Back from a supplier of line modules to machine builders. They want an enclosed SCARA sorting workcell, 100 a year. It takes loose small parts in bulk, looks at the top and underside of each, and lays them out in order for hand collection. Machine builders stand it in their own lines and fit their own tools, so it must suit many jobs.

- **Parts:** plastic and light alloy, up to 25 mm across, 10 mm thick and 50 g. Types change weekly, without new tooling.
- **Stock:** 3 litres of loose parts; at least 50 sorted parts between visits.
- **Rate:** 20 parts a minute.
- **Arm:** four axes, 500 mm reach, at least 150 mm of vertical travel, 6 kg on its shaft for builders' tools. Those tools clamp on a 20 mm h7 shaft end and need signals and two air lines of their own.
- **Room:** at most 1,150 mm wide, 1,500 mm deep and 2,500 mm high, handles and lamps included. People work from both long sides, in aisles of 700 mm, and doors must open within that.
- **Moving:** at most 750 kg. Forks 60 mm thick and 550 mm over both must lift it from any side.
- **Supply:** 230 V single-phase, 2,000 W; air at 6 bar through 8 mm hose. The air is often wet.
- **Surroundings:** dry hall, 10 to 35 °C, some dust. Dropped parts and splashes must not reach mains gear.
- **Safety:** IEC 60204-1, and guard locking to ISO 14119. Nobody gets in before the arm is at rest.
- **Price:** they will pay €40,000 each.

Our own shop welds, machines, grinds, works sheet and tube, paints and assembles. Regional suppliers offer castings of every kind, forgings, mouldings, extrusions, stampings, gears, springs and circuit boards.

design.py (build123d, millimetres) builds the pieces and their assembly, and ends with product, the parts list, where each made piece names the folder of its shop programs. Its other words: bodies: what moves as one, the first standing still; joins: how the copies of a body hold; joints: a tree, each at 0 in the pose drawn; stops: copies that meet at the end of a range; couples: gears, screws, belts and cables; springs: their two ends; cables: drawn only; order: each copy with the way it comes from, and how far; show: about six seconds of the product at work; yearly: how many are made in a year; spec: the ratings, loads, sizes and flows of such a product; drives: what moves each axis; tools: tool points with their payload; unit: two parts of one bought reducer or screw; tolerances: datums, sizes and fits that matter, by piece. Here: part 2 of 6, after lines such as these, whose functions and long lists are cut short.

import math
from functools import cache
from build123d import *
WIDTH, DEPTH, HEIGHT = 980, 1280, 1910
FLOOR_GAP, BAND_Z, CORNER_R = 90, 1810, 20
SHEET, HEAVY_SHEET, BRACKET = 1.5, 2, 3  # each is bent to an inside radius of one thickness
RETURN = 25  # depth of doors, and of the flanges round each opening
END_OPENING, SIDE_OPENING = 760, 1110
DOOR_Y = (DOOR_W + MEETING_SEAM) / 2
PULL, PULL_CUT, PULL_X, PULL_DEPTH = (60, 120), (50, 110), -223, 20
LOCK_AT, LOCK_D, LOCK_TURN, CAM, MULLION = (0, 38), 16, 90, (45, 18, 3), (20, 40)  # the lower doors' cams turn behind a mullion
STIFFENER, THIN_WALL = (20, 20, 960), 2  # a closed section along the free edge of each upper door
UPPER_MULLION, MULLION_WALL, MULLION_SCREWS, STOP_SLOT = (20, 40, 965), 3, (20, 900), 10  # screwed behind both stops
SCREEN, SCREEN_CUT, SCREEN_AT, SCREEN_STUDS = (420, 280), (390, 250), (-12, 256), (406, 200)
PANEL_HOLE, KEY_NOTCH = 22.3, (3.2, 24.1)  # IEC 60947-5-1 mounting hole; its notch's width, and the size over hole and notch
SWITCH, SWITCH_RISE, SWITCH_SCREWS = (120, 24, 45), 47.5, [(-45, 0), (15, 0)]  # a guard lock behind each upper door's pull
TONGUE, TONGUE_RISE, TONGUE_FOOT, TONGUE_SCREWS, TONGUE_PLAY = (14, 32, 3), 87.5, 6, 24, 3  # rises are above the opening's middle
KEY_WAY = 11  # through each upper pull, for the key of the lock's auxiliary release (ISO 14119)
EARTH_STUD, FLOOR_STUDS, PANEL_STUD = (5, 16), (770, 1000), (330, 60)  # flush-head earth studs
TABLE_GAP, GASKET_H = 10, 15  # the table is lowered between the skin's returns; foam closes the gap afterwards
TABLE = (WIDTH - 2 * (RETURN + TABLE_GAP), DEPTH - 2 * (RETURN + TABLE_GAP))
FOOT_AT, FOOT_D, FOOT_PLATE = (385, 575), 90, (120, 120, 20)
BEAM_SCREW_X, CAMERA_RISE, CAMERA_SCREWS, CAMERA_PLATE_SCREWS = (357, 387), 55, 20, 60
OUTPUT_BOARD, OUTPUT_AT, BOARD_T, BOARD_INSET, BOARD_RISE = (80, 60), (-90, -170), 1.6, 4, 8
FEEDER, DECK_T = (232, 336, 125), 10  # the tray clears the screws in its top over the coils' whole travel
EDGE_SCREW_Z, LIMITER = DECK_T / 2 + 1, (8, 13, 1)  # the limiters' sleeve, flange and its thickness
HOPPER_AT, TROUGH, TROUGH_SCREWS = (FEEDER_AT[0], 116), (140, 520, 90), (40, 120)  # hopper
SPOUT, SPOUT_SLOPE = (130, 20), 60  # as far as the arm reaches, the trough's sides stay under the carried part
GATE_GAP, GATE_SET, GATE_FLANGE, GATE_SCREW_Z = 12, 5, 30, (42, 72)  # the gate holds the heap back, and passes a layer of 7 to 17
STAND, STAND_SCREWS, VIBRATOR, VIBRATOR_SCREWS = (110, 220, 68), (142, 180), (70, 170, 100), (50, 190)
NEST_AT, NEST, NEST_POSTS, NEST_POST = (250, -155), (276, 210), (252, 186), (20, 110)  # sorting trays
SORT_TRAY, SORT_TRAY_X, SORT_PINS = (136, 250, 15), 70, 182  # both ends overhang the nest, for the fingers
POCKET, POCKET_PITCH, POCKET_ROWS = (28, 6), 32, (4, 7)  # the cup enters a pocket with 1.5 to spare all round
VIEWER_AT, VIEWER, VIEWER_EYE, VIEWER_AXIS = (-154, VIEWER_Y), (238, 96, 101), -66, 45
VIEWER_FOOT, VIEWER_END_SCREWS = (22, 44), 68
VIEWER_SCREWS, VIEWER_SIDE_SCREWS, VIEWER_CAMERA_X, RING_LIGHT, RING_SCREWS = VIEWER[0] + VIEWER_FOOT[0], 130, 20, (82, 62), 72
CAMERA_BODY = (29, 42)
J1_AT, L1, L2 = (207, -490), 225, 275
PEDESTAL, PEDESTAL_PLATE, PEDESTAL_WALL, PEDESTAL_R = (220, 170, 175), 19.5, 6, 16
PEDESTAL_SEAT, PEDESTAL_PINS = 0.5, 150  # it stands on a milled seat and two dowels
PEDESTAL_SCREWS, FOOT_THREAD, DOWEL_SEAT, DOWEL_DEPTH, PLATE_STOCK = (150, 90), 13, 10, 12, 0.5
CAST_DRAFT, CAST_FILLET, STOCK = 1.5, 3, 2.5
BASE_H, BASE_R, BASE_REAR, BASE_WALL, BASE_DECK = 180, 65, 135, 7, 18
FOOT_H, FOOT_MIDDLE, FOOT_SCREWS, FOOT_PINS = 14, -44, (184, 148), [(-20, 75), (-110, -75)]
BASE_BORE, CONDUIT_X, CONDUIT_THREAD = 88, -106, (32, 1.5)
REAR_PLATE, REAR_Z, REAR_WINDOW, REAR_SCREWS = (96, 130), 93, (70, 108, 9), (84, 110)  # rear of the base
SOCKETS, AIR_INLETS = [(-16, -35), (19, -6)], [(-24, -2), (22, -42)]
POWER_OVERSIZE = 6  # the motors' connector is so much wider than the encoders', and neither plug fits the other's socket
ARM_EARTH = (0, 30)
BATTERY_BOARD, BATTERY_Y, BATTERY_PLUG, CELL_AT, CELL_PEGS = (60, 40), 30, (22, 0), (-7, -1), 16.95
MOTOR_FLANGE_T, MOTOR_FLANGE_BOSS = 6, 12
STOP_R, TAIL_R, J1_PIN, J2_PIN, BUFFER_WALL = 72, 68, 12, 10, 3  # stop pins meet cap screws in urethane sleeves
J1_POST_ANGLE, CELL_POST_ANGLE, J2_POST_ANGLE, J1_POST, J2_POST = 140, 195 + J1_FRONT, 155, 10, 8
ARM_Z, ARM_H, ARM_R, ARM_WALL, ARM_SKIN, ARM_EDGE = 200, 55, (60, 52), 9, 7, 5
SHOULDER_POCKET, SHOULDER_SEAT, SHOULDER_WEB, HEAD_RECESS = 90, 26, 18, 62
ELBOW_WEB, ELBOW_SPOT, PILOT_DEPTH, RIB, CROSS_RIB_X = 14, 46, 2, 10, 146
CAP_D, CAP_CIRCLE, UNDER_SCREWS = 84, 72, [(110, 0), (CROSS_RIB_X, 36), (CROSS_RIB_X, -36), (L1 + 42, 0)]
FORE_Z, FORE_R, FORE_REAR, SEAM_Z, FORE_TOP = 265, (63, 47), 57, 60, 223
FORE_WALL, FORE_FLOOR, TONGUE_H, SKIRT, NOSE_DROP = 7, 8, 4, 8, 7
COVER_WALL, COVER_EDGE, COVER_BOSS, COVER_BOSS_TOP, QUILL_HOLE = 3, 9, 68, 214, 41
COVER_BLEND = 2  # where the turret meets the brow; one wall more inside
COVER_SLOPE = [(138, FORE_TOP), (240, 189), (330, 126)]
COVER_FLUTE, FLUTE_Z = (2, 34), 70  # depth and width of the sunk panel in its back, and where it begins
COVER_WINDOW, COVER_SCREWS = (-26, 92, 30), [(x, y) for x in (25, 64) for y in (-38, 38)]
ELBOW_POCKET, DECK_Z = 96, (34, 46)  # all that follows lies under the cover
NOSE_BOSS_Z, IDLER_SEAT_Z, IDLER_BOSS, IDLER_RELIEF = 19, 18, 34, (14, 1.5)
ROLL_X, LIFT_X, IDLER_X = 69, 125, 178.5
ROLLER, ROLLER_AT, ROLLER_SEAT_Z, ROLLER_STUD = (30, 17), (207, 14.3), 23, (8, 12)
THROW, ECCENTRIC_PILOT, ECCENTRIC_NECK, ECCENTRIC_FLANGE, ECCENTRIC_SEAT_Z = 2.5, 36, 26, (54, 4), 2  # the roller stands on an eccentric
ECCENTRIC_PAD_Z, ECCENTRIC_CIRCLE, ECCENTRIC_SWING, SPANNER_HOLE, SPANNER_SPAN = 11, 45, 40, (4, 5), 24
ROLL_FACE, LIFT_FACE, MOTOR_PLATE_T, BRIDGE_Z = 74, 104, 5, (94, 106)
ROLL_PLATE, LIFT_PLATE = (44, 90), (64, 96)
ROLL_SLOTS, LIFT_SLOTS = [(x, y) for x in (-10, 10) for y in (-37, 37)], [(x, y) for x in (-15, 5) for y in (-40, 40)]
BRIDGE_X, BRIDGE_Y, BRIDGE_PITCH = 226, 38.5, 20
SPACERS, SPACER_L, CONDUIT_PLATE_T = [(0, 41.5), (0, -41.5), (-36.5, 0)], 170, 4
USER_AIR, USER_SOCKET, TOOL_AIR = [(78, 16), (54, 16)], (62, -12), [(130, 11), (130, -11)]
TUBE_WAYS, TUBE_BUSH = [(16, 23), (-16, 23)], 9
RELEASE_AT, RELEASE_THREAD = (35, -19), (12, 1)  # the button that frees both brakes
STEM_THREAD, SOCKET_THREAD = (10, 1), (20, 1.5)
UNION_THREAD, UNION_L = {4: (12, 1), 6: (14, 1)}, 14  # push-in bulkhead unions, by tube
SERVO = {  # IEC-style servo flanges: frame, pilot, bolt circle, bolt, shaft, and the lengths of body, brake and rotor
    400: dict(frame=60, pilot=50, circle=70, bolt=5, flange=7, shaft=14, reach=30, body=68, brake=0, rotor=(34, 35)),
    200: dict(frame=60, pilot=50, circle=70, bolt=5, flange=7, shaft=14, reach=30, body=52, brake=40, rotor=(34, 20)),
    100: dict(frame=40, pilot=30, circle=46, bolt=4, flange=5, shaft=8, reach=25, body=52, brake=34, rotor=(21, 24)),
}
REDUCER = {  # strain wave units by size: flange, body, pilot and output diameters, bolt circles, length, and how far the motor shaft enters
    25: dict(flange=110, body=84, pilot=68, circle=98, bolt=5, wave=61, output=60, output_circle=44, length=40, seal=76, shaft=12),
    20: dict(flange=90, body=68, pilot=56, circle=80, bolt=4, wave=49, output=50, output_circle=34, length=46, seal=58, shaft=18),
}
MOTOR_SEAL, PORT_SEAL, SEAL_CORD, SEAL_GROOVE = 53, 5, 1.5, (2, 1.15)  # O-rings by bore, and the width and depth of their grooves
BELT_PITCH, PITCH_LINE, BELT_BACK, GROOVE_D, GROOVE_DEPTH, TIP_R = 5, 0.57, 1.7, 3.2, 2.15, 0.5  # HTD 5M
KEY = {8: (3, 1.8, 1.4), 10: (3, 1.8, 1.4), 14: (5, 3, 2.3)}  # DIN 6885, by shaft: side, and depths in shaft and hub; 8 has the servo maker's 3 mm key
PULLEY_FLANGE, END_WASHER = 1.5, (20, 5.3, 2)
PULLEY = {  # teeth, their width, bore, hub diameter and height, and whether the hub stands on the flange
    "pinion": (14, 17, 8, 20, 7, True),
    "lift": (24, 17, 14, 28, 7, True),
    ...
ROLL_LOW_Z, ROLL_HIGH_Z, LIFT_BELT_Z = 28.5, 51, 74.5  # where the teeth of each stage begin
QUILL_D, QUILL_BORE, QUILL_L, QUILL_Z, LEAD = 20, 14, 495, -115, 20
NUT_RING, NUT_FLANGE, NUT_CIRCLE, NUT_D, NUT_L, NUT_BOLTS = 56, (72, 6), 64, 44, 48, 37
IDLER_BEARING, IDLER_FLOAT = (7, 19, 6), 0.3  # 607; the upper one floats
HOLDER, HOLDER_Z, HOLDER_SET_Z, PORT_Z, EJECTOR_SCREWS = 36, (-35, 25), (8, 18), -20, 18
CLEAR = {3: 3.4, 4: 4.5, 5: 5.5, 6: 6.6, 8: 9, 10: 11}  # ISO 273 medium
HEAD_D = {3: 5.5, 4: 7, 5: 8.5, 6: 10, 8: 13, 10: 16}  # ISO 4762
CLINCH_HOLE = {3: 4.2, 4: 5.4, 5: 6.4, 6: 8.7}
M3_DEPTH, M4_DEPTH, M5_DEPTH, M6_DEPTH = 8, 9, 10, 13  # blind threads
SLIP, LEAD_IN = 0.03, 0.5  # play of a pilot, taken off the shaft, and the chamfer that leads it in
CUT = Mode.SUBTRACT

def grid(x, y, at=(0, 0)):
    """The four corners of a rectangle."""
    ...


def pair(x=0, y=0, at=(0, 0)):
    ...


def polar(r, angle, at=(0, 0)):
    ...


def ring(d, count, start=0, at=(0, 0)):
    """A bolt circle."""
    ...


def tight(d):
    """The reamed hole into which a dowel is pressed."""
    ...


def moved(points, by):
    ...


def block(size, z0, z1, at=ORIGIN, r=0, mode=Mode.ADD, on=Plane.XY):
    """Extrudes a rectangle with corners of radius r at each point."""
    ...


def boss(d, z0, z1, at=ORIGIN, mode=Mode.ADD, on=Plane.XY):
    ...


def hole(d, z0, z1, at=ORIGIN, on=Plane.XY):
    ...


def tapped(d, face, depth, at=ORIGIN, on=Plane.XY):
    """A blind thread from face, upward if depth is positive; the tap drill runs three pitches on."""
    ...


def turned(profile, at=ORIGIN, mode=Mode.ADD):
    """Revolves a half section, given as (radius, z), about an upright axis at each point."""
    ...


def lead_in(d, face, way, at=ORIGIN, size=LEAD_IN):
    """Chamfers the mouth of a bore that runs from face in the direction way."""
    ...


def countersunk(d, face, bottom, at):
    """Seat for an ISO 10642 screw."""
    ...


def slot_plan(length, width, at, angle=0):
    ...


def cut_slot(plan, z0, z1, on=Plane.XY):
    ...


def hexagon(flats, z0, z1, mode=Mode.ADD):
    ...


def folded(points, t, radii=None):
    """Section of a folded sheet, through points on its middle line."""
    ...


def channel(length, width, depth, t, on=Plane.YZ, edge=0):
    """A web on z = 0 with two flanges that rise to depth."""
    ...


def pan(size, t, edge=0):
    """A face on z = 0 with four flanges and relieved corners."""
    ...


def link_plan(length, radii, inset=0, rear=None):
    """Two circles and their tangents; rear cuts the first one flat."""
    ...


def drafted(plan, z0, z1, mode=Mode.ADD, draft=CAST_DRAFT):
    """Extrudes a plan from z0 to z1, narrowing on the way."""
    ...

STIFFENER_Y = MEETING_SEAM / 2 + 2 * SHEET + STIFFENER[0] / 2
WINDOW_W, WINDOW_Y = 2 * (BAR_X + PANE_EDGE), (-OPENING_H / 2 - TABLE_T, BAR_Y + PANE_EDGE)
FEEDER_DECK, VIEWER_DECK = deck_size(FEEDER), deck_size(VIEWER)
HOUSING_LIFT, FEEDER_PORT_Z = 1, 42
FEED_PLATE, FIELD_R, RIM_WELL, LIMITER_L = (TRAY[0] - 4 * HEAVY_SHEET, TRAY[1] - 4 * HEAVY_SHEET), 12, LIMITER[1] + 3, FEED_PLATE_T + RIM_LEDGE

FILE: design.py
def make_hopper_stand():
    t, side, toe = BRACKET, (STAND[0] - BRACKET) / 2, STAND_SCREWS[0] / 2 + 12
    line = [(-toe, t / 2), (-side, t / 2), (-side, STAND[2] - t / 2), (side, STAND[2] - t / 2), (side, t / 2), (toe, t / 2)]
    with BuildPart() as stand:
        extrude(Plane.XZ * folded(line, t), STAND[1] / 2, both=True)
        hole(CLEAR[6] + 1, 0, t, grid(*STAND_SCREWS))
        hole(CLINCH_HOLE[5], STAND[2] - t, STAND[2], grid(*VIBRATOR_SCREWS))
    return stand.part


GATE_Y, GATE_SCREW_Y, GATE_Z = SPOUT[0] + SPOUT_SLOPE - TROUGH[1] / 2, GATE_FLANGE - 12, SHEET + GATE_GAP


def make_hopper_gate():
    """Stands where the trough's sides reach their full height; drawn with its lip on z = 0."""
    side, t = (TROUGH[0] - 3 * SHEET) / 2, SHEET
    with BuildPart() as gate:
        extrude(folded([(-side, GATE_FLANGE), (-side, t / 2), (side, t / 2), (side, GATE_FLANGE)], t), TROUGH[2] - GATE_Z, dir=(0, 0, 1))
        hole(CLEAR[4], -TROUGH[0], TROUGH[0], [(GATE_SCREW_Y, z - GATE_Z) for z in GATE_SCREW_Z], Plane.YZ)
    return gate.part


def make_hopper_trough():
    width, length, depth = TROUGH
    with BuildPart() as trough:
        channel(length - 4 * SHEET, width, depth, SHEET, Plane.XZ)
        extrude(Plane.YZ * folded([(0, SHEET / 2), ((length - SHEET) / 2, SHEET / 2), ((length - SHEET) / 2, depth)], SHEET), width / 2 - 2 * SHEET, both=True)
        with BuildSketch(Plane.YZ):
            Polygon(*moved([(0, SPOUT[1]), SPOUT, (SPOUT[0] + SPOUT_SLOPE, depth), (0, depth)], (-length / 2, 0)), align=None)
        extrude(amount=width, both=True, mode=CUT)
        hole(CLEAR[4], 0, SHEET, grid(*TROUGH_SCREWS))
        for z in GATE_SCREW_Z:
            cut_slot(slot_plan(2 * GATE_SET + CLEAR[4], CLEAR[4], (GATE_Y + GATE_SCREW_Y, z), 90), -width, width, Plane.YZ)
    return trough.part


NEST_PINS, TRAY_PINS = grid(2 * SORT_TRAY_X, SORT_PINS), pair(0, SORT_PINS)
TRAY_PIN_HOLE, TRAY_PIN_DEPTH, TRAY_SLOT, TRAY_LEAD_IN = 6.4, 6, 9.4, 2
POCKETS = [(POCKET_PITCH * (i - (POCKET_ROWS[0] - 1) / 2), POCKET_PITCH * (j - (POCKET_ROWS[1] - 1) / 2)) for i in range(POCKET_ROWS[0]) for j in range(POCKET_ROWS[1])]


def make_nest_plate():
    with BuildPart() as plate:
        block(NEST, 0, DECK_T, r=6)
        countersunk(6, DECK_T, 0, grid(*NEST_POSTS))
        hole(tight(6), 0, DECK_T, NEST_PINS)
    return plate.part


def make_nest_post():
    d, length = NEST_POST
    with BuildPart() as post:
        boss(d, 0, length)
        chamfer(post.edges().filter_by(GeomType.CIRCLE), LEAD_IN)
        tapped(6, 0, M6_DEPTH)
        tapped(6, length, -M6_DEPTH)
    return post.part


def tray_slot():
    return slot_plan(TRAY_SLOT, TRAY_PIN_HOLE, TRAY_PINS[1], 90)


def make_sorting_tray():
    """Drops onto two short pins by a hole and a slot, both blind, so that it fits only the right way up."""
    with BuildPart() as tray:
        block(SORT_TRAY, 0, SORT_TRAY[2], r=5)
        hole(TRAY_PIN_HOLE, 0, TRAY_PIN_DEPTH, TRAY_PINS[:1])
        cut_slot(tray_slot(), 0, TRAY_PIN_DEPTH)
        chamfer([e for mouth in tray.faces().sort_by(Axis.Z)[0].inner_wires() for e in mouth.edges()], TRAY_LEAD_IN)
        hole(POCKET[0], SORT_TRAY[2] - POCKET[1], SORT_TRAY[2], POCKETS)
    return tray.part


VIEWER_BRACKET_AT = (VIEWER_CAMERA_X + CAMERA_BODY[1] / 2, CAMERA_BODY[0] / 2)
VIEWER_BRACKET_SCREWS = pair(24, 0, (0, 20))


def make_viewer_base():
    with BuildPart() as base:
        block(VIEWER_DECK, 0, DECK_T, r=3)
        block((VIEWER[0] + 2 * VIEWER_FOOT[0], VIEWER_FOOT[1]), 0, DECK_T, r=6)
        hole(CLEAR[6], 0, DECK_T, pair(VIEWER_SCREWS))
        hole(4, 0, DECK_T, moved(VIEWER_BRACKET_SCREWS, VIEWER_BRACKET_AT))
        for way in (-1, 1):
            tapped(4, way * VIEWER_DECK[1] / 2, -way * M4_DEPTH, pair(VIEWER_SIDE_SCREWS, 0, (0, EDGE_SCREW_Z)), Plane.XZ)
            tapped(4, way * VIEWER_DECK[0] / 2, -way * M4_DEPTH, pair(VIEWER_END_SCREWS, 0, (0, EDGE_SCREW_Z)), Plane.YZ)
    return base.part


def make_viewer_cover():
    """Drawn with its top on z = 0."""
    with BuildPart() as cover:
        pan(VIEWER, SHEET)
        hole(RING_LIGHT[1] + 0.5, 0, SHEET, [(VIEWER_EYE, 0)])
        hole(CLEAR[3], 0, SHEET, pair(RING_SCREWS, 0, (VIEWER_EYE, 0)))
        hole(CLEAR[4], -VIEWER[1], VIEWER[1], pair(VIEWER_SIDE_SCREWS, 0, (0, VIEWER[2] + HOUSING_LIFT - EDGE_SCREW_Z)), Plane.XZ)
        hole(CLEAR[4], -VIEWER[0], VIEWER[0], pair(VIEWER_END_SCREWS, 0, (0, VIEWER[2] + HOUSING_LIFT - EDGE_SCREW_Z)), Plane.YZ)
        block((2 * VIEWER[0], VIEWER_FOOT[1] + 1), VIEWER[2] - DECK_T, VIEWER[2], mode=CUT)
        hole(PANEL_HOLE, 0, VIEWER[0], [(0, VIEWER[2] + HOUSING_LIFT - VIEWER_AXIS)], Plane.YZ)
    return cover.part


def make_viewer_bracket():
    t, rise = BRACKET, VIEWER_AXIS - DECK_T
    with BuildPart() as bracket:
        extrude(Plane.YZ * folded([(28, t / 2), (t / 2, t / 2), (t / 2, rise + 18)], t), 20, both=True)
        hole(CLEAR[4], 0, t, VIEWER_BRACKET_SCREWS)
        hole(CLEAR[3], -t, 0, pair(0, CAMERA_SCREWS, (0, rise)), Plane.XZ)
    return bracket.part


# ================================================================ pedestal
FOOT_BOLTS, FOOT_DOWELS = grid(*FOOT_SCREWS), moved(FOOT_PINS, (-FOOT_MIDDLE, 0))
PEDESTAL_WALL_H, PEDESTAL_DOWELS, DOWEL_SLOT = PEDESTAL[2] - 2 * PEDESTAL_PLATE, pair(PEDESTAL_PINS), 8


def make_pedestal_half():
    x, y = (PEDESTAL[0] - PEDESTAL_WALL) / 2, (PEDESTAL[1] - PEDESTAL_WALL) / 2
    with BuildPart() as half:
        extrude(folded([(-x, 0), (-x, -y), (x, -y), (x, 0)], PEDESTAL_WALL, [PEDESTAL_R - PEDESTAL_WALL] * 2), PEDESTAL_WALL_H, dir=(0, 0, 1))
    return half.part


def pedestal_plate(under=0, over=0):
    """Either plate, with the stock that is ground off its outer face after welding."""
    with BuildPart() as plate:
        block(PEDESTAL, -under, PEDESTAL_PLATE + over, r=PEDESTAL_R)
    return plate.part


def pedestal_slot():
    return slot_plan(DOWEL_SLOT, 6 + SLIP, PEDESTAL_DOWELS[1])


def make_pedestal_bottom():
    with BuildPart() as plate:
        add(pedestal_plate())
        hole(10, 0, PEDESTAL_PLATE, grid(*PEDESTAL_SCREWS))
        hole(6, 0, DOWEL_DEPTH, PEDESTAL_DOWELS[:1])
        lead_in(6, 0, 1, PEDESTAL_DOWELS[:1])
        cut_slot(pedestal_slot(), 0, DOWEL_DEPTH)
    return plate.part


def make_pedestal_top():
    with BuildPart() as plate:
        add(pedestal_plate())
        tapped(8, PEDESTAL_PLATE, -FOOT_THREAD, FOOT_BOLTS)
        hole(tight(6), PEDESTAL_PLATE - DOWEL_SEAT, PEDESTAL_PLATE, FOOT_DOWELS)
    return plate.part


# ================================================================ arm: base
def base_plan(inset, rear):
    with BuildSketch() as plan:
        Circle(BASE_R - inset)
        Rectangle(rear, 2 * (BASE_R - inset), align=(Align.MAX, Align.CENTER))
        fillet(plan.vertices().group_by(Axis.X)[0], 18 - inset)
    return plan.sketch


def base_blank(stock=0):
    """The base as it leaves the sand, with stock under its foot and on its deck."""
    with BuildPart() as casting:
        drafted(base_plan(0, BASE_REAR + 6), 0, BASE_H + stock)
        block((2 * PEDESTAL[0], 2 * PEDESTAL[1]), -stock, FOOT_H)
        fillet(casting.faces().filter_by(Plane.XY).sort_by(Axis.Z)[1].inner_wires()[0].edges(), CAST_FILLET)
        with BuildSketch(mode=Mode.PRIVATE) as foot:
            with Locations((FOOT_MIDDLE, 0)):
                RectangleRounded(PEDESTAL[0], PEDESTAL[1], PEDESTAL_R)
        drafted(foot.sketch, -stock, BASE_H + stock, Mode.INTERSECT)
    return casting.part


REAR = Plane((-BASE_REAR, 0, REAR_Z), x_dir=(0, -1, 0), z_dir=(-1, 0, 0))
J1_BOLTS = ring(REDUCER[25]["circle"], 8, 22.5)
# The holes at either side end the arm's own range. In the cell the front one is plugged, and its post meets the tail pin from the third.
J1_POSTS = [polar(STOP_R, angle) for angle in (-J1_POST_ANGLE, CELL_POST_ANGLE, J1_POST_ANGLE)]
REAR_FLAT_Z, REAR_TAP, J1_THREAD = FOOT_H + 8, 15, 12.5


def foot_slot():
    """The first dowel places the base; the second, in this slot, only keeps it from turning."""
    (x0, y0), (x1, y1) = FOOT_PINS
    return slot_plan(DOWEL_SLOT, 6 + SLIP, (x1, y1), math.degrees(math.atan2(y1 - y0, x1 - x0)))


def base_room():
    with BuildPart() as room:
        drafted(base_plan(BASE_WALL, BASE_REAR - BASE_WALL), -5, BASE_H - BASE_DECK)
        fillet(room.edges().group_by(Axis.Z)[-1], 4)
    return room.part


def make_base():
    with BuildPart() as base:
        add(base_blank())
        add(base_room(), mode=CUT)
        hole(BASE_BORE, BASE_H - BASE_DECK - 1, BASE_H)
        lead_in(BASE_BORE, BASE_H, -1)
        tapped(5, BASE_H, -J1_THREAD, J1_BOLTS)
        hole(J1_POST, BASE_H - BASE_DECK - 1, BASE_H, J1_POSTS)
        hole(CONDUIT_THREAD[0], BASE_H - BASE_DECK - 1, BASE_H, [(CONDUIT_X, 0)])
        hole(CLEAR[8], 0, FOOT_H, moved(FOOT_BOLTS, (FOOT_MIDDLE, 0)))
        hole(6, 0, FOOT_H, FOOT_PINS[:1])
        lead_in(6, 0, 1, FOOT_PINS[:1])
        cut_slot(foot_slot(), 0, FOOT_H)
        block((200, 200), 0, 20, [(0, REAR_FLAT_Z - REAR_Z + 100)], mode=CUT, on=REAR)
        block(REAR_WINDOW, -REAR_TAP, 0, r=REAR_WINDOW[2], mode=CUT, on=REAR)
        hole(4, -REAR_TAP, 0, grid(*REAR_SCREWS), REAR)
    return base.part


BATTERY_HOLES = grid(BATTERY_BOARD[0] - 2 * BOARD_INSET, BATTERY_BOARD[1] - 2 * BOARD_INSET)


def make_connector_plate():
    with BuildPart() as plate:
        block(REAR_PLATE, 0, BRACKET, r=5)
        hole(CLEAR[4], 0, BRACKET, grid(*REAR_SCREWS))
        hole(PANEL_HOLE + POWER_OVERSIZE, 0, BRACKET, SOCKETS[:1])
        hole(PANEL_HOLE, 0, BRACKET, SOCKETS[1:])
        hole(UNION_THREAD[4][0], 0, BRACKET, AIR_INLETS)
        hole(CLINCH_HOLE[3], 0, BRACKET, moved(BATTERY_HOLES, (0, BATTERY_Y)))
        hole(EARTH_STUD[0], 0, BRACKET, [ARM_EARTH])
    return plate.part


def make_battery_board():
    with BuildPart() as board:
        block(BATTERY_BOARD, 0, BOARD_T)
        hole(3.2, 0, BOARD_T, BATTERY_HOLES + pair(CELL_PEGS, 0, CELL_AT))
    return board.part


MOTOR_BOLTS = ring(SERVO[400]["circle"], 4, 45)
MOTOR_FLANGE_H, PILOT_SEAT, MOTOR_GROOVE = MOTOR_FLANGE_BOSS + MOTOR_FLANGE_T, 3.5, MOTOR_SEAL + SEAL_CORD


def make_motor_flange():
    """Centres the shoulder motor on its reducer, and both in the base."""
    motor, gear, seat, rim = SERVO[400]["pilot"] / 2, REDUCER[25]["pilot"] / 2, (BASE_BORE - SLIP) / 2, REDUCER[25]["flange"] / 2
    step, top, c = MOTOR_FLANGE_BOSS, MOTOR_FLANGE_H, LEAD_IN
    with BuildPart() as flange:
        turned([(motor + c, 0), (seat - c, 0), (seat, c), (seat, step), (rim, step), (rim, top - c), (rim - c, top), (gear + c, top),
                (gear, top - c), (gear, top - PILOT_SEAT), (motor, top - PILOT_SEAT), (motor, c)])
        with BuildSketch():
            Circle((MOTOR_GROOVE + SEAL_GROOVE[0]) / 2)
            Circle((MOTOR_GROOVE - SEAL_GROOVE[0]) / 2, mode=CUT)
        extrude(amount=SEAL_GROOVE[1], mode=CUT)
        hole(CLEAR[5], step, top, J1_BOLTS)
        tapped(5, 0, M5_DEPTH, MOTOR_BOLTS)
    return flange.part


# ================================================================ arm: inner arm
ELBOW = [(L1, 0)]
J1_OUTPUT_BOLTS, J2_OUTPUT_BOLTS = ring(REDUCER[25]["output_circle"], 8), ring(REDUCER[20]["output_circle"], 8)
J1_PINS, J2_POSTS = [(STOP_R, 0), (-TAIL_R, 0)], [polar(STOP_R, i * J2_POST_ANGLE, ELBOW[0]) for i in (-1, 1)]
CAP_SCREWS = ring(CAP_CIRCLE, 3)
ELBOW_SEAT = ARM_H - PILOT_DEPTH - ELBOW_WEB
STOP_PIN_DEPTH, STOP_BOSS = 22, 13
CLOCK_ANGLE, CLOCK_SEAT, CLOCK_DEPTH, PIN_SLOT = 22.5, 6, 5, 5.5  # a dowel in each reducer's output clocks the arm, in a slot


def clock_pin(size, hand=1, at=(0, 0)):
    return polar(REDUCER[size]["output"] / 2 - 4.5, hand * CLOCK_ANGLE, at)


def clock_slots():
    """At the shoulder, and at the elbow, whose reducer hangs the other way up."""
    return [slot_plan(PIN_SLOT, 4 + SLIP, clock_pin(size, hand, at), hand * CLOCK_ANGLE) for size, hand, at in ((25, 1, (0, 0)), (20, -1, ELBOW[0]))]


def inner_arm_plan():
    """The link, with a lug at its tail for the second stop pin."""
    with BuildSketch() as plan:
        add(link_plan(L1, ARM_R))
        with Locations((-TAIL_R / 2, 0)):
            SlotCenterToCenter(TAIL_R, 2 * STOP_BOSS)
        fillet(plan.vertices().filter_by(lambda v: -ARM_R[0] < v.X < STOP_BOSS - ARM_R[0]), 6)
    return plan.sketch


def inner_arm_blank():
    plan = inner_arm_plan()
    with BuildPart() as casting:
        drafted(plan, ARM_H / 2, ARM_H, draft=2)
        drafted(plan, ARM_H / 2, 0, draft=2)
        fillet(casting.edges().group_by(Axis.Z)[0] + casting.edges().group_by(Axis.Z)[-1], ARM_EDGE)
    return casting.part


def inner_arm_bays():
    """Open downward: two beside the spine, which widens round the stop pin, and one under the elbow."""
    with BuildSketch() as plan:
        add(link_plan(L1, ARM_R, ARM_WALL))
        Circle(SHOULDER_POCKET / 2 + ARM_WALL, mode=CUT)
        with Locations((CROSS_RIB_X / 2, 0)):
            Rectangle(CROSS_RIB_X, RIB + 4, mode=CUT)
        Polygon((0, -STOP_BOSS), (STOP_R + 8, -STOP_BOSS), (STOP_R + 50, 0), (STOP_R + 8, STOP_BOSS), (0, STOP_BOSS), align=None, mode=CUT)
        with Locations((CROSS_RIB_X, 0)):
            Rectangle(RIB, 2 * ARM_R[0], mode=CUT)
        with Locations(UNDER_SCREWS[-1]):
            Circle(6, mode=CUT)
        fillet(plan.vertices().filter_by(lambda v: not L1 - 5 < v.X < L1 + 5), 5)
    return plan.faces()


def inner_arm_pocket(bay):
    with BuildPart() as pocket:
        drafted(bay, 0, ELBOW_SEAT - STOCK if bay.center().X > CROSS_RIB_X else ARM_H - ARM_SKIN, draft=2)
        fillet(pocket.edges().group_by(Axis.Z)[-1], CAST_FILLET)
    return pocket.part


def make_inner_arm():
    with BuildPart() as arm:
        add(inner_arm_blank())
        add([inner_arm_pocket(bay) for bay in inner_arm_bays()], mode=CUT)
        hole(SHOULDER_POCKET, 0, SHOULDER_SEAT - PILOT_DEPTH)
        hole(REDUCER[25]["output"], 0, SHOULDER_SEAT)
        lead_in(REDUCER[25]["output"], SHOULDER_SEAT - PILOT_DEPTH, 1)
        hole(HEAD_RECESS, SHOULDER_SEAT + SHOULDER_WEB, ARM_H)
        hole(CLEAR[6], 0, ARM_H, J1_OUTPUT_BOLTS)
        tapped(3, ARM_H, -M3_DEPTH, CAP_SCREWS)
        hole(REDUCER[20]["output"], ARM_H - PILOT_DEPTH, ARM_H, ELBOW)
        lead_in(REDUCER[20]["output"], ARM_H, -1, ELBOW)
        hole(ELBOW_SPOT, 0, ELBOW_SEAT, ELBOW)
        hole(CLEAR[6], 0, ARM_H, moved(J2_OUTPUT_BOLTS, ELBOW[0]))
        cut_slot(clock_slots()[0], SHOULDER_SEAT, SHOULDER_SEAT + CLOCK_DEPTH)
        cut_slot(clock_slots()[1], ARM_H - PILOT_DEPTH - CLOCK_DEPTH, ARM_H - PILOT_DEPTH)
        hole(J2_POST, ELBOW_SEAT - STOCK - 1, ARM_H, J2_POSTS)
        hole(tight(J1_PIN), 0, STOP_PIN_DEPTH, J1_PINS)
        tapped(3, 0, M3_DEPTH, UNDER_SCREWS)
    return arm.part


def make_shoulder_cap():
    with BuildPart() as cap:
        boss(CAP_D, 0, SHEET)
        hole(CLEAR[3], 0, SHEET, CAP_SCREWS)
    return cap.part


def make_arm_underside():
    """Slides in from the elbow's end, past the stop pin."""
    with BuildPart() as cover:
        extrude(link_plan(L1, ARM_R, ARM_WALL - 3), SHEET, dir=(0, 0, 1))
        hole(REDUCER[25]["flange"] + 4, 0, SHEET)
        fillet(cover.edges().filter_by(Axis.Z).group_by(Axis.X)[0], 3)
        cut_slot(slot_plan(STOP_R + J1_PIN + 2, J1_PIN + 2, (STOP_R / 2, 0)), 0, SHEET)
        hole(CLEAR[3], 0, SHEET, UNDER_SCREWS)
    return cover.part


# ================================================================ arm: forearm
NOSE, IDLER = [(L2, 0)], [(IDLER_X, 0)]
J2_BOLTS = ring(REDUCER[20]["circle"], 8, 22.5)
NUT_SCREWS = ring(NUT_CIRCLE, 6)
BRIDGE_SCREWS, BRIDGE_PINS = grid(BRIDGE_PITCH, 2 * BRIDGE_Y, (BRIDGE_X, 0)), pair(0, 2 * BRIDGE_Y, (BRIDGE_X, 0))
ROLL_SEAT, LIFT_SEAT = ROLL_FACE - MOTOR_PLATE_T, LIFT_FACE - MOTOR_PLATE_T
POSTS = [(ROLL_X, 34, 29, ROLL_SEAT), (LIFT_X - 5, 34, 34, LIFT_SEAT), (BRIDGE_X, 32, 33, BRIDGE_Z[0])]  # x, length, inner side, top
RIM_Z, REBATE = SEAM_Z + TONGUE_H, COVER_WALL + 0.4
NUT_SEAT_Z, NUT_RECESS, NUT_THREAD, BRIDGE_PIN_DEPTH = NUT_FLANGE[1] - NOSE_DROP, NUT_FLANGE[0] + 1, 11, 8
PIN_BOSS, PIN_BOSS_Z = 24, 20
ECCENTRIC_AT, ECCENTRIC_ANGLES = (ROLLER_AT[0] + THROW, ROLLER_AT[1]), (25, 145, 265)
ECCENTRIC_SCREWS = [polar(ECCENTRIC_CIRCLE / 2, angle, ECCENTRIC_AT) for angle in ECCENTRIC_ANGLES]
ECCENTRIC_SPOT, ECCENTRIC_BORE_Z = ECCENTRIC_FLANGE[0] + 1, IDLER_SEAT_Z + 0.5


def forearm_plan(inset=0):
    return link_plan(L2, FORE_R, inset, FORE_REAR)


def disc(d, at=(0, 0)):
    with BuildSketch() as plan:
        with Locations(at):
            Circle(d / 2)
    return plan.sketch


def chassis_room():
    with BuildPart() as room:
        drafted(forearm_plan(FORE_WALL), SEAM_Z, FORE_FLOOR)
        fillet(room.edges().group_by(Axis.Z)[0], CAST_FILLET)
        drafted(forearm_plan(FORE_WALL), SEAM_Z, LIFT_FACE + 25)
    return room.part


def across(x0, x1, top, inside):
    """A block from wall to wall of the tub."""
    with BuildSketch(mode=Mode.PRIVATE) as plan:
        with Locations(((x0 + x1) / 2, 0)):
            Rectangle(x1 - x0, 3 * FORE_R[0])
    add(drafted(plan.sketch, 4, top, Mode.PRIVATE) & inside)


def chassis_blank(stock=0):
    """The tub with its deck, bosses and posts; stock lies on the faces that seat."""
    with BuildPart() as tub:
        drafted(forearm_plan(), SEAM_Z, 0)
        fillet(tub.edges().group_by(Axis.Z)[0], 6)
        with BuildSketch(mode=Mode.PRIVATE) as skirt:
            Circle(FORE_R[0] - 2)
            split(bisect_by=Plane.YZ.offset(2 - FORE_REAR))
        drafted(skirt.sketch, 10, -SKIRT)
        drafted(disc(2 * FORE_R[1] - 10, NOSE[0]), 1, -NOSE_DROP, draft=20)
        drafted(forearm_plan(), SEAM_Z, RIM_Z)
        add(chassis_room(), mode=CUT)
        inside = drafted(forearm_plan(2), SEAM_Z, 4, Mode.PRIVATE) + drafted(forearm_plan(4.5), SEAM_Z, LIFT_FACE + 5, Mode.PRIVATE)
        across(-FORE_R[0], ELBOW_POCKET / 2 + FORE_WALL + 1, DECK_Z[1] + STOCK, inside)
        across(BRIDGE_X + 8, L2 + FORE_R[0], NOSE_BOSS_Z, inside)
        drafted(disc(IDLER_BOSS, IDLER[0]), 4, IDLER_SEAT_Z + stock)
        drafted(disc(ECCENTRIC_SPOT + 5, ECCENTRIC_AT), 4, ECCENTRIC_PAD_Z)
        drafted(slot_plan(2 * PIN_BOSS, PIN_BOSS, (STOP_R - PIN_BOSS / 2, 0)), 4, PIN_BOSS_Z)
        for x, length, side, top in POSTS:
            with BuildSketch(mode=Mode.PRIVATE) as plan:
                with Locations(*pair(0, 2 * side + 40, (x, 0))):
                    RectangleRounded(length, 40, 4)
            for face in plan.faces():
                add(drafted(face, top + stock, 4, Mode.PRIVATE, -1) & inside)
    return tub.part

def make_forearm_chassis():
    with BuildPart() as chassis:
        add(chassis_blank())
        extrude(Plane.XY.offset(SEAM_Z) * (forearm_plan(-2) - forearm_plan(REBATE)), TONGUE_H + 1, dir=(0, 0, 1), mode=CUT)
        hole(ELBOW_POCKET, -SKIRT, DECK_Z[0])
        hole(ELBOW_POCKET, DECK_Z[1], DECK_Z[1] + STOCK)
        hole(SERVO[400]["pilot"], *DECK_Z)
        lead_in(SERVO[400]["pilot"], DECK_Z[1], -1)
        with BuildSketch(Plane.XY.offset(DECK_Z[1])):  # for the O-ring under the elbow motor, which keeps the reducer's grease from the belts
            Circle((MOTOR_GROOVE + SEAL_GROOVE[0]) / 2)
            Circle((MOTOR_GROOVE - SEAL_GROOVE[0]) / 2, mode=CUT)
        extrude(amount=-SEAL_GROOVE[1], mode=CUT)
        hole(REDUCER[20]["pilot"], DECK_Z[0], DECK_Z[0] + PILOT_SEAT)
        lead_in(REDUCER[20]["pilot"], DECK_Z[0], 1)
        hole(4, *DECK_Z, J2_BOLTS)
        hole(5, *DECK_Z, MOTOR_BOLTS + SPACERS)
        hole(NUT_RING, -NOSE_DROP, NOSE_BOSS_Z, NOSE)
        hole(NUT_RECESS, -NOSE_DROP, NUT_SEAT_Z, NOSE)
        lead_in(NUT_RING, NUT_SEAT_Z, 1, NOSE)
        tapped(4, NUT_SEAT_Z, NUT_THREAD, moved(NUT_SCREWS, NOSE[0]))
        hole(IDLER_BEARING[1], IDLER_SEAT_Z - IDLER_BEARING[2], IDLER_SEAT_Z, IDLER)
        hole(IDLER_RELIEF[0], IDLER_SEAT_Z - IDLER_BEARING[2] - IDLER_RELIEF[1], IDLER_SEAT_Z, IDLER)
        lead_in(IDLER_BEARING[1], IDLER_SEAT_Z, -1, IDLER)
        tapped(4, ROLL_SEAT, -M4_DEPTH, moved(ROLL_SLOTS, (ROLL_X, 0)))
        tapped(4, LIFT_SEAT, -M4_DEPTH, moved(LIFT_SLOTS, (LIFT_X, 0)))
        tapped(5, BRIDGE_Z[0], -M5_DEPTH, BRIDGE_SCREWS)
        hole(tight(4), BRIDGE_Z[0] - BRIDGE_PIN_DEPTH, BRIDGE_Z[0], BRIDGE_PINS)
        hole(tight(J2_PIN), 0, PIN_BOSS_Z, [(STOP_R, 0)])
        hole(UNION_THREAD[6][0], 0, FORE_FLOOR + 1, TOOL_AIR)
        hole(ECCENTRIC_SPOT, -NOSE_DROP, ECCENTRIC_SEAT_Z, [ECCENTRIC_AT])
        hole(ECCENTRIC_PILOT, 0, ECCENTRIC_BORE_Z, [ECCENTRIC_AT])
        lead_in(ECCENTRIC_PILOT, ECCENTRIC_SEAT_Z, 1, [ECCENTRIC_AT])
        hole(4, 0, ECCENTRIC_PAD_Z, ECCENTRIC_SCREWS)
    return chassis.part


def arc_slot(angle):
    with BuildSketch() as plan:
        with BuildLine(mode=Mode.PRIVATE) as middle:
            CenterArc((0, 0), ECCENTRIC_CIRCLE / 2, angle - ECCENTRIC_SWING, 2 * ECCENTRIC_SWING)
        SlotArc(middle.wire(), CLEAR[4])
    return plan.sketch


ECCENTRIC_H, ECCENTRIC_PILOT_H, ROLLER_TAP = ROLLER_SEAT_Z - ECCENTRIC_SEAT_Z, ECCENTRIC_PAD_Z - ECCENTRIC_SEAT_Z, ROLLER_STUD[1] + 2


def make_tension_eccentric():
    """Goes in from below with its roller; a pin spanner turns it to tension the belt, and three screws clamp its flange."""
    rim, pilot, neck, c = ECCENTRIC_FLANGE[0] / 2, (ECCENTRIC_PILOT - 2 * SLIP) / 2, ECCENTRIC_NECK / 2, LEAD_IN
    under, step, top = -ECCENTRIC_FLANGE[1], ECCENTRIC_PILOT_H, ECCENTRIC_H
    with BuildPart() as eccentric:
        turned([(0, under), (rim, under), (rim, 0), (pilot, 0), (pilot, step - c), (pilot - c, step), (neck, step), (neck, top - c), (neck - c, top), (0, top)])
        for angle in ECCENTRIC_ANGLES:
            cut_slot(arc_slot(angle), under, 0)
        hole(SPANNER_HOLE[0], under, under + SPANNER_HOLE[1], pair(0, SPANNER_SPAN))
        tapped(ROLLER_STUD[0], top, -ROLLER_TAP, [(-THROW, 0)])
    return eccentric.part


def cover_body(inset):
    """The cover's outside, or with inset the room in it."""
    with BuildPart() as body:
        drafted(forearm_plan(inset), SEAM_Z, FORE_TOP + 5)
        crest, middle, brow = [(x, z - inset * (1 + k / 8)) for k, (x, z) in enumerate(COVER_SLOPE)]
        with BuildSketch(Plane.XZ):
            with BuildLine():
                Polyline(brow, (brow[0], 0), (-100, 0), (-100, crest[1]), crest)
                Spline(crest, middle, brow, tangents=[(1, 0), (1, -0.9)])
            make_face()
        extrude(amount=100, both=True, mode=Mode.INTERSECT)
        crown = body.faces().filter_by(lambda f: f.normal_at().Z > 0.5)
        fillet([e for e in crown.edges() if sum(e in f.edges() for f in crown) == 1], COVER_EDGE - inset)
        with BuildPart(mode=Mode.PRIVATE) as turret:
            drafted(disc(COVER_BOSS + 3 - 2 * inset, NOSE[0]), 120, COVER_BOSS_TOP - inset)
            fillet(turret.edges().group_by(Axis.Z)[-1], 4 - inset)
        add(turret.part)
        fillet(body.edges(Select.NEW), COVER_BLEND + inset)
        with BuildSketch(mode=Mode.PRIVATE) as flute:
            with Locations((-FORE_REAR - 10, 0)):
                RectangleRounded(2 * (10 + COVER_FLUTE[0] + inset), COVER_FLUTE[1] + 2 * inset, 6 + inset)
        drafted(flute.sketch, FLUTE_Z - inset, FORE_TOP + 5, CUT, -CAST_DRAFT)
    return body.part


def make_forearm_cover():
    """Moulded in one pull; the window in its top passes the conduit's fittings."""
    x0, x1, half = COVER_WINDOW
    with BuildPart() as cover:
        add(cover_body(0))
        add(cover_body(COVER_WALL), mode=CUT)
        hole(QUILL_HOLE, COVER_BOSS_TOP - 10, COVER_BOSS_TOP, NOSE)
        block((x1 - x0, 2 * half), FORE_TOP - 10, FORE_TOP, [((x0 + x1) / 2, 0)], 12, CUT)
        hole(5, FORE_TOP - 10, FORE_TOP, COVER_SCREWS)
    return cover.part


def make_conduit_plate():
    t = CONDUIT_PLATE_T
    with BuildPart() as plate:
        with BuildSketch():
            add(link_plan(56, (49, 46), rear=44))
        extrude(amount=t)
        countersunk(5, t, 0, SPACERS)
        hole(4, 0, t, COVER_SCREWS)
        hole(CONDUIT_THREAD[0], 0, t)
        hole(SOCKET_THREAD[0], 0, t, [USER_SOCKET])
        hole(UNION_THREAD[4][0], 0, t, USER_AIR)
        hole(RELEASE_THREAD[0], 0, t, [RELEASE_AT])
        hole(TUBE_BUSH, 0, t, TUBE_WAYS)
    return plate.part


BRACKET_PINS = moved(BRIDGE_PINS, (-L2, 0))


def pin_slot():
    """The first dowel places the bracket; the second, in this slot, only keeps it from turning."""
    return slot_plan(PIN_SLOT, 4, BRACKET_PINS[1], 90)


def make_nut_bracket():
    """Carries the ball-screw nut and the intermediate shaft's upper bearing; drawn about the tool shaft."""
    t, idler = BRIDGE_Z[1] - BRIDGE_Z[0], [(IDLER_X - L2, 0)]
    rear, front, side = BRIDGE_X - L2 - 17, BRIDGE_X - L2 + 17, BRIDGE_Y + 5.5
    with BuildPart() as bracket:
        with BuildSketch() as plan:
            Polygon((0, 40), (front, side), (rear, side), (idler[0][0] - 17, 10), (idler[0][0] - 17, -10), (rear, -side), (front, -side), (0, -40), align=None)
            Circle(40)
            fillet(plan.vertices().filter_by(lambda v: v.X < front - 1), 5)
        extrude(amount=t)
        hole(NUT_RING, 0, t)
        lead_in(NUT_RING, t, -1)
        hole(4, 0, t, NUT_SCREWS + BRACKET_PINS[:1])
        cut_slot(pin_slot(), 0, t)
        hole(CLEAR[5], 0, t, moved(BRIDGE_SCREWS, (-L2, 0)))
        hole(IDLER_BEARING[1], 0, IDLER_BEARING[2] + IDLER_FLOAT, idler)
        lead_in(IDLER_BEARING[1], 0, 1, idler)
        hole(IDLER_RELIEF[0], 0, t, idler)
    return bracket.part


def servo_bolts(watts):
    size = SERVO[watts]
    return ring(size["circle"], 4 if size["frame"] == 60 else 2, 45)


def motor_plate(watts, size, slots):
    """Slides on its slots to tension the belt."""
    block(size, 0, MOTOR_PLATE_T, r=4)
    hole(SERVO[watts]["pilot"] + 0.3, 0, MOTOR_PLATE_T)
    hole(SERVO[watts]["bolt"], 0, MOTOR_PLATE_T, servo_bolts(watts))
    block((10, CLEAR[4]), 0, MOTOR_PLATE_T, slots, 2.2, CUT)


def make_lift_motor_plate():
    with BuildPart() as plate:
        motor_plate(200, LIFT_PLATE, LIFT_SLOTS)
    return plate.part


def make_roll_motor_plate():
    with BuildPart() as plate:
        motor_plate(100, ROLL_PLATE, ROLL_SLOTS)
    return plate.part


def tip_d(name):
    return round(PULLEY[name][0] * BELT_PITCH / math.pi - 2 * PITCH_LINE, 2)


def flange_d(name):
    return round(tip_d(name) + 5)


def grooves(name):
    return ring(tip_d(name) - 2 * GROOVE_DEPTH + GROOVE_D, PULLEY[name][0])


def tooth_corner(name):
    """Centre of the radius between the first groove and the tip that follows it."""
    tip, groove = tip_d(name) / 2 - TIP_R, grooves(name)[0][0]
    return polar(tip, math.degrees(math.acos((tip ** 2 + groove ** 2 - (GROOVE_D / 2 + TIP_R) ** 2) / (2 * tip * groove))))


def groove_plan(name):
    """The first groove: round-bottomed, and flaring into the tips on both sides."""
    corner, centre = Vector(tooth_corner(name)), Vector(grooves(name)[0])
    flank, tip = corner + (centre - corner).normalized() * TIP_R, corner + corner.normalized() * TIP_R
    with BuildSketch() as plan:
        with BuildLine():
            RadiusArc(centre - (GROOVE_D / 2, 0), flank, GROOVE_D / 2)
            RadiusArc(flank, tip, -TIP_R)
            Polyline(tip, (tip.X + 1, tip.Y), (tip.X + 1, 0))
            mirror(about=Plane.XZ)
        make_face()
    return plan.sketch


def hub_z(name):
    _, width, _, _, height, on_flange = PULLEY[name]
    return (-PULLEY_FLANGE - height, -PULLEY_FLANGE) if on_flange else (width, width + height)


NUT_PULLEY_BOLTS = ring(NUT_BOLTS, 4, 45)


def make_pulley(name):
    """The teeth rise from z = 0, on one flange; the two pulleys of a belt have theirs on opposite sides."""
    teeth, width, bore, hub, _, _ = PULLEY[name]
    low, high, groove = min(hub_z(name)[0], -PULLEY_FLANGE), max(hub_z(name)[1], width), groove_plan(name)
    with BuildPart() as pulley:
        with BuildSketch():
            Circle(tip_d(name) / 2)
            with PolarLocations(0, teeth):
                add(groove, mode=CUT)
        extrude(amount=width)
        boss(flange_d(name), -PULLEY_FLANGE, 0)
        boss(hub, *hub_z(name))
        hole(bore, low, high)
        lead_in(bore, low, 1)
        lead_in(bore, high, -1)
        if hub == NUT_D:
            hole(CLEAR[4], low, high, NUT_PULLEY_BOLTS)
        else:
            block((2 * KEY[bore][2], KEY[bore][0]), low, high, [(bore / 2, 0)], mode=CUT)
            hole(4, 0, hub, [(0, sum(hub_z(name)) / 2)], Plane.YZ)
    return pulley.part


def make_pinion():
    return make_pulley("pinion")


def make_lift_pulley():
    return make_pulley("lift")


def make_idler_pulley():
    return make_pulley("idler")


def make_spline_pulley():
    return make_pulley("spline")


def make_screw_pulley():
    return make_pulley("screw")


JOURNAL = IDLER_BEARING[0] + 0.005  # k5, for the bearings' inner rings
IDLER_STEPS = [  # diameter and upper end of each step
    (JOURNAL, IDLER_SEAT_Z), (PULLEY["pinion"][2] - SLIP, ROLL_LOW_Z + PULLEY["pinion"][1]), (13, ROLL_HIGH_Z - PULLEY_FLANGE),
    (PULLEY["idler"][2] - SLIP, BRIDGE_Z[0]), (JOURNAL, BRIDGE_Z[0] + IDLER_BEARING[2]),
]
KEY_L = 20
KEYSEATS = [(ROLL_LOW_Z + 2, PULLEY["pinion"][2]), (ROLL_HIGH_Z + 9.5, PULLEY["idler"][2])]  # middle, and the shaft's size there


def make_intermediate_shaft():
    with BuildPart() as shaft:
        for d, top in IDLER_STEPS:
            boss(d, shaft.part.bounding_box().max.Z if shaft.part else IDLER_SEAT_Z - IDLER_BEARING[2], top)
        chamfer(shaft.edges().group_by(Axis.Z)[0] + shaft.edges().group_by(Axis.Z)[-1], LEAD_IN)
        for z, d in KEYSEATS:
            cut_slot(slot_plan(KEY_L, KEY[d][0], (0, z), 90), d / 2 - KEY[d][1], d, Plane.YZ)
    return shaft.part


EJECTOR_BOLTS = pair(EJECTOR_SCREWS, 0, (0, PORT_Z))
STEM_THREAD_L, PORT_D, PASSAGE_Z, PORT_SEAT = 9, 4, PORT_Z + 4, PORT_SEAL + 2 * SEAL_CORD + 0.2


def make_tool_holder():
    """Sits on the 20 h7 shaft end, z = 0, and leads the vacuum from the ejector to the stem."""
    low, high = HOLDER_Z
    with BuildPart() as holder:
        block((HOLDER, HOLDER), low, high, r=4)
        hole(QUILL_D, 0, high)
        lead_in(QUILL_D, high, -1)
        hole(5, 0, -HOLDER, [(0, z) for z in HOLDER_SET_Z], Plane.YZ)
        hole(STEM_THREAD[0], low, low + STEM_THREAD_L)
        hole(STEM_THREAD[0] - STEM_THREAD[1], low, PASSAGE_Z)
        hole(PORT_D, 0, HOLDER, [(0, PORT_Z)], Plane.YZ)
        hole(PORT_SEAT, HOLDER / 2 - SEAL_GROOVE[1], HOLDER, [(0, PORT_Z)], Plane.YZ)
        tapped(3, HOLDER / 2, -M3_DEPTH, EJECTOR_BOLTS, Plane.YZ)
    return holder.part


# ================================================================ standard parts, to their sizes
def socket_head(d, top, depth):
    hexagon({3: 2.5, 4: 3, 5: 4, 6: 5, 8: 6, 10: 8}[d], top - depth, top, CUT)


def shank(d, length):
    tip = min(0.12 * d, 0.6)
    turned([(0, 0), (d / 2, 0), (d / 2, tip - length), (d / 2 - tip, -length), (0, -length)])


@cache
def standard(name):
    """A catalogue fastener by its name, such as ISO4762 M5x16."""
    kind, size = name.split()
    d, length = (*(float(v) for v in size.lstrip("M").split("x")), 0)[:2]
    with BuildPart() as part:
        if kind == "ISO4762":
            head = HEAD_D[d] / 2
            turned([(0, 0), (head, 0), (head, 0.9 * d), (head - 0.1 * d, d), (0, d)])
            socket_head(d, d, 0.55 * d)
            shank(d, length)
        elif kind == "ISO7380":
            head = {3: 5.7, 4: 7.6, 5: 9.5, 6: 10.5}[d] / 2
            turned([(0, 0), (head, 0), (head, 0.08 * d), (0.9 * head, 0.22 * d), (0.5 * head, 0.54 * d), (0, 0.54 * d)])
            socket_head(max(d - 1, 3), 0.54 * d, 0.35 * d)
            shank(d, length)
        elif kind == "ISO10642":
            turned([(0, 0), (1.12 * d, 0), (d / 2, -0.62 * d), (0, -0.62 * d)])
            shank(d, length)
            socket_head(d - 1, 0, 0.44 * d)
        elif kind == "ISO4026":
            shank(d, length)
            hexagon(d / 2, -0.48 * d, 0, CUT)
        elif kind in ("ISO10511", "ISO4035"):
            flats, shoulder, height = {4: (7, 3.2, 5), 5: (8, 4.7, 6.2), 16: (24, 8, 8)}[d]
            hexagon(flats, 0, shoulder)
            boss(flats - 0.4, 0, height)
            hole(d, 0, height)
        elif kind == "ISO7089":
            outside, thickness = {4: (9, 0.8), 5: (10, 1)}[d]
            boss(outside, 0, thickness)
            hole(d + 0.3, 0, thickness)
        elif kind == "ISO2338":
            turned([(0, 0), (0.4 * d, 0), (d / 2, 0.1 * d), (d / 2, length - 0.1 * d), (0.4 * d, length), (0, length)])
        elif kind == "CLINCH":
            body, height = {4: (7.9, 2), 5: (8.7, 2), 6: (11, 4)}[d]
            boss(body, 0, height)
            boss(CLINCH_HOLE[d], -0.9, 0)
            hole(d, -0.9, height)
        elif kind == "STUD":
            boss(d, 0, length)  # without its flush head
        elif kind == "STANDOFF":
            boss(CLINCH_HOLE[d], 0, length)
            hole(d, 0, length)
        elif kind == "ORING":
            Torus((d + length) / 2, length / 2)
    return part.part


def make_bearing_ring(outer):
    bore, outside, width = IDLER_BEARING
    with BuildPart() as race:
        boss(outside if outer else 10.8, 0, width)
        hole(11.4 if outer else bore, 0, width)
    return race.part


PIVOT_SHOULDER = 10


def make_pivot_screw():
    """ISO 7379, 8 mm shoulder."""
    with BuildPart() as screw:
        boss(13, 0, 5.5)
        socket_head(5, 5.5, 3)
        boss(7.98, -PIVOT_SHOULDER, 0)
        boss(6, -PIVOT_SHOULDER - 11, 0)
    return screw.part


def make_key():
    """DIN 6885 A, 3 x 3."""
    side = KEY[8][0]
    with BuildPart() as key:
        extrude(slot_plan(KEY_L - 0.2, side, (0, 0), 90), side)
    return key.part


def make_gasket(length, gap):
    """Drawn as it is squeezed."""
    with BuildPart() as strip:
        block((length, GASKET_H), 0, gap)
    return strip.part


def make_corner_gasket():
    """Fills the gap between table and corner post, round the end window's foot; drawn as it is squeezed, about the cabinet's middle."""
    x, y, back_x, back_y = TABLE[0] / 2, TABLE[1] / 2, WIDTH / 2 - SHEET, DEPTH / 2 - SHEET
    jamb_x, jamb_y, lip_x, lip_y = END_OPENING / 2 + SHEET, SIDE_OPENING / 2 + SHEET, WIDTH / 2 - RETURN, DEPTH / 2 - RETURN
    with BuildPart() as pad:
        with BuildSketch() as plan:
            Polygon((x, jamb_y - SHEET), (lip_x, jamb_y - SHEET), (lip_x, jamb_y), (back_x, jamb_y), (back_x, back_y), (jamb_x, back_y),
                    (jamb_x, lip_y), (WINDOW_W / 2, lip_y), (WINDOW_W / 2, y), (x, y), align=None)
            for at, r in (((back_x, jamb_y), SHEET), ((back_x, back_y), CORNER_R - SHEET), ((jamb_x, back_y), SHEET), ((x, y), 6)):
                fillet(plan.vertices().sort_by_distance(Vector(at))[0], r)
        extrude(amount=GASKET_H / 2, both=True)
    return pad.part


def make_sleeve(outside, bore, length):
    with BuildPart() as sleeve:
        boss(outside, 0, length)
        hole(bore, 0, length)
    return sleeve.part


def make_limiter():
    with BuildPart() as limiter:
        boss(LIMITER[0], 0, LIMITER_L)
        boss(LIMITER[1], LIMITER_L, LIMITER_L + LIMITER[2])
        hole(CLEAR[5], 0, LIMITER_L + LIMITER[2])
    return limiter.part


def make_spacer():
    with BuildPart() as spacer:
        hexagon(8, 0, SPACER_L)
        shank(5, 8)
        hole(5, SPACER_L - 12, SPACER_L)
    return spacer.part


# ================================================================ bought units of the cabinet
def make_levelling_foot():
    r = FOOT_D / 2
    with BuildPart() as foot:
        turned([(0, 0), (r - 3, 0), (r, 3), (r, 32), (r - 6, 40), (18, 48), (0, 48)])
        hexagon(24, 48, 58)
        boss(16, 58, 125)
    return foot.part


LOCK_LUG, LOCK_LUG_Z, CAM_SQUARE, CAM_Z = (10.5, 3), (2, 6), 7, RETURN + MULLION[0] + 0.2


def make_pull():
    """A recessed pull that snaps into sheet of 1.5, with a seat for a key barrel over its finger pocket."""
    cup, lug = (PULL_CUT[0] - 0.3, PULL_CUT[1] - 0.3), LOCK_LUG[1] / 2
    with BuildPart() as pull:
        block(PULL, -2, 0, r=5)
        block(cup, 0, PULL_DEPTH, r=3)
        block((cup[0] - 4, cup[1] - 34), -2, PULL_DEPTH - 2, [(0, -15)], 2, CUT)
        hole(LOCK_D + 0.1, -2, PULL_DEPTH, [LOCK_AT])
        with BuildSketch(Plane.XY.offset(LOCK_LUG_Z[0] - 0.2)):
            with Locations(LOCK_AT):
                Circle(LOCK_LUG[0] + 0.5)
            with Locations((LOCK_AT[0] - lug, LOCK_AT[1] - lug)):
                Rectangle(LOCK_D, LOCK_D, align=Align.MIN, mode=Mode.INTERSECT)
        extrude(amount=LOCK_LUG_Z[1] - LOCK_LUG_Z[0] + 0.4, mode=CUT)
        for way in (-1, 1):
            with BuildSketch(Plane.XZ):
                Polygon(*[(way * x, z) for x, z in [(cup[0] / 2, SHEET), (PULL_CUT[0] / 2 + 0.5, SHEET), (cup[0] / 2, SHEET + 6)]][::way], align=None)
            extrude(amount=15, both=True)
    return pull.part


def lock_face():
    turned([(0, -4), (9.5, -4), (11, -2), (LOCK_D / 2, -2), (LOCK_D / 2, PULL_DEPTH), (0, PULL_DEPTH)])


def make_key_guide():
    """Leads the triangular key from outside to the guard lock's release."""
    with BuildPart() as bush:
        lock_face()
        hole(KEY_WAY, -4, PULL_DEPTH)
    return bush.part


def make_lock_barrel():
    """Its lug runs in the pull's groove, and ends the quarter turn."""
    with BuildPart() as barrel:
        lock_face()
        boss(LOCK_D, PULL_DEPTH, CAM_Z)
        boss(LOCK_D + 4, PULL_DEPTH + 0.1, PULL_DEPTH + 3)
        block(LOCK_LUG, *LOCK_LUG_Z, [(LOCK_LUG[0] / 2, 0)])
        block((CAM_SQUARE, CAM_SQUARE), CAM_Z, CAM_Z + CAM[2] - 0.2)
        block((2, 9), -4, 1, mode=CUT)
        hole(5, CAM_Z - 10, CAM_Z + CAM[2])
    return barrel.part


def make_lock_cam():
    reach, width, t = CAM
    with BuildPart() as cam:
        block((reach + width / 2, width), 0, t, [((width / 2 - reach) / 2, 0)], 4)
        block((CAM_SQUARE + 0.1, CAM_SQUARE + 0.1), 0, t, mode=CUT)
    return cam.part


TONGUE_Y = STIFFENER_Y + STIFFENER[0] / 2 + TONGUE_FOOT - TONGUE[2] / 2


def make_door_switch():
    """Its side seats on z = 0, and +x is up; tongue and release key enter from either face, so that it suits both hands."""
    side = UPPER_MULLION[1] / 2
    release = [(LOCK_AT[1] - SWITCH_RISE, DOOR_Y + PULL_X - side)]
    slot_z, slot = TONGUE_Y - side, TONGUE[2] / 2 + TONGUE_PLAY
    with BuildPart() as switch:
        block(SWITCH, 0, SWITCH[2], r=3)
        block((TONGUE[0] + 2 * TONGUE_PLAY, SWITCH[1]), slot_z - slot, slot_z + slot, [(TONGUE_RISE - SWITCH_RISE, 0)], mode=CUT)
        hole(CLEAR[5], 0, SWITCH[2], SWITCH_SCREWS)
        for way in (-1, 1):
            floor = Plane.XZ.offset(way * (SWITCH[1] / 2 - 6))
            hole(KEY_WAY + 2 * TONGUE_PLAY, 0, way * 6, release, floor)
            with BuildSketch(floor):
                with Locations(*release):
                    RegularPolygon(3.5, 3)
            extrude(amount=way * 5)
    return switch.part


def make_strike():
    """Its foot seats on z = 0, and is set in height by its slots; the lock's bolt drops into the tongue's eye."""
    width, length, t = TONGUE
    with BuildPart() as strike:
        block((TONGUE_SCREWS + 16, 14), 0, TONGUE_FOOT, r=3)
        block(TONGUE, TONGUE_FOOT - t, TONGUE_FOOT, [(0, length / 2)], 2)
        block((width - 6, 8), 0, TONGUE_FOOT, [(0, length - 8)], mode=CUT)
        block((CLEAR[4] + 4, CLEAR[4]), 0, TONGUE_FOOT, pair(TONGUE_SCREWS), 2.2, CUT)
    return strike.part


def make_door_catch():
    with BuildPart() as magnet:
        boss(16, 0, RETURN - SHEET - STIFFENER[1])
        boss(4, -6, 0)
    return magnet.part


DISPLAY, GLASS_ROOM, BEZEL_T, SCREEN_DEPTH = (352, 204), 1.2, 6, 45
SCREEN_FIELD, USB_CAP, USB_AT = (384, 236), (34, 11), (-164, -128)


def make_touchscreen():
    with BuildPart() as screen:
        block(SCREEN, -BEZEL_T, 0, r=6)
        chamfer(screen.edges().group_by(Axis.Z)[0], 2)
        block(SCREEN_FIELD, -BEZEL_T, 1 - BEZEL_T, r=3, mode=CUT)
        block(USB_CAP, -BEZEL_T, 2 - BEZEL_T, [USB_AT], 3, CUT)
        block((DISPLAY[0] + 2 * GLASS_ROOM, DISPLAY[1] + 2 * GLASS_ROOM), -BEZEL_T, 3 - BEZEL_T, mode=CUT)
        block((SCREEN_CUT[0] - 4, SCREEN_CUT[1] - 4), 0, SCREEN_DEPTH, r=4)
        block((200, 4), SCREEN_DEPTH - 2, SCREEN_DEPTH, [(0, 40 + 10 * k) for k in range(6)], mode=CUT)
        boss(4, 0, 10, grid(*SCREEN_STUDS))
    return screen.part


def make_display():
    with BuildPart() as glass:
        block(DISPLAY, 1 - BEZEL_T, 3 - BEZEL_T)
    return glass.part


PANEL_THREAD, PANEL_THREAD_L, ISOLATOR_BODY = (22, 1), 14, (48, 15, 60)


def panel_barrel(depth, wall=0):
    """What a 22 mm device has behind the panel, whose face is z = 0; one that is turned has a lug in the wall's notch."""
    boss(PANEL_THREAD[0], -PANEL_THREAD_L, 0)
    boss(20, -depth, 0)
    if wall:
        reach = KEY_NOTCH[1] - PANEL_HOLE / 2 - 0.2
        block((reach, KEY_NOTCH[0] - 0.2), 0.1 - wall, 0, [(reach / 2, 0)])


def make_push_button():
    with BuildPart() as button:
        turned([(0, 0), (14.5, 0), (14.5, 6), (13, 8), (11, 8), (11, 6.5), (0, 7)])
        panel_barrel(42)
    return button.part


def make_stop_button():
    with BuildPart() as button:
        turned([(0, 0), (14.5, 0), (14.5, 10), (11, 10), (11, 17), (20, 19), (20, 26), (16, 30), (0, 32)])
        panel_barrel(48, 2 * SHEET)
    return button.part


RELEASE_DEPTH = 18
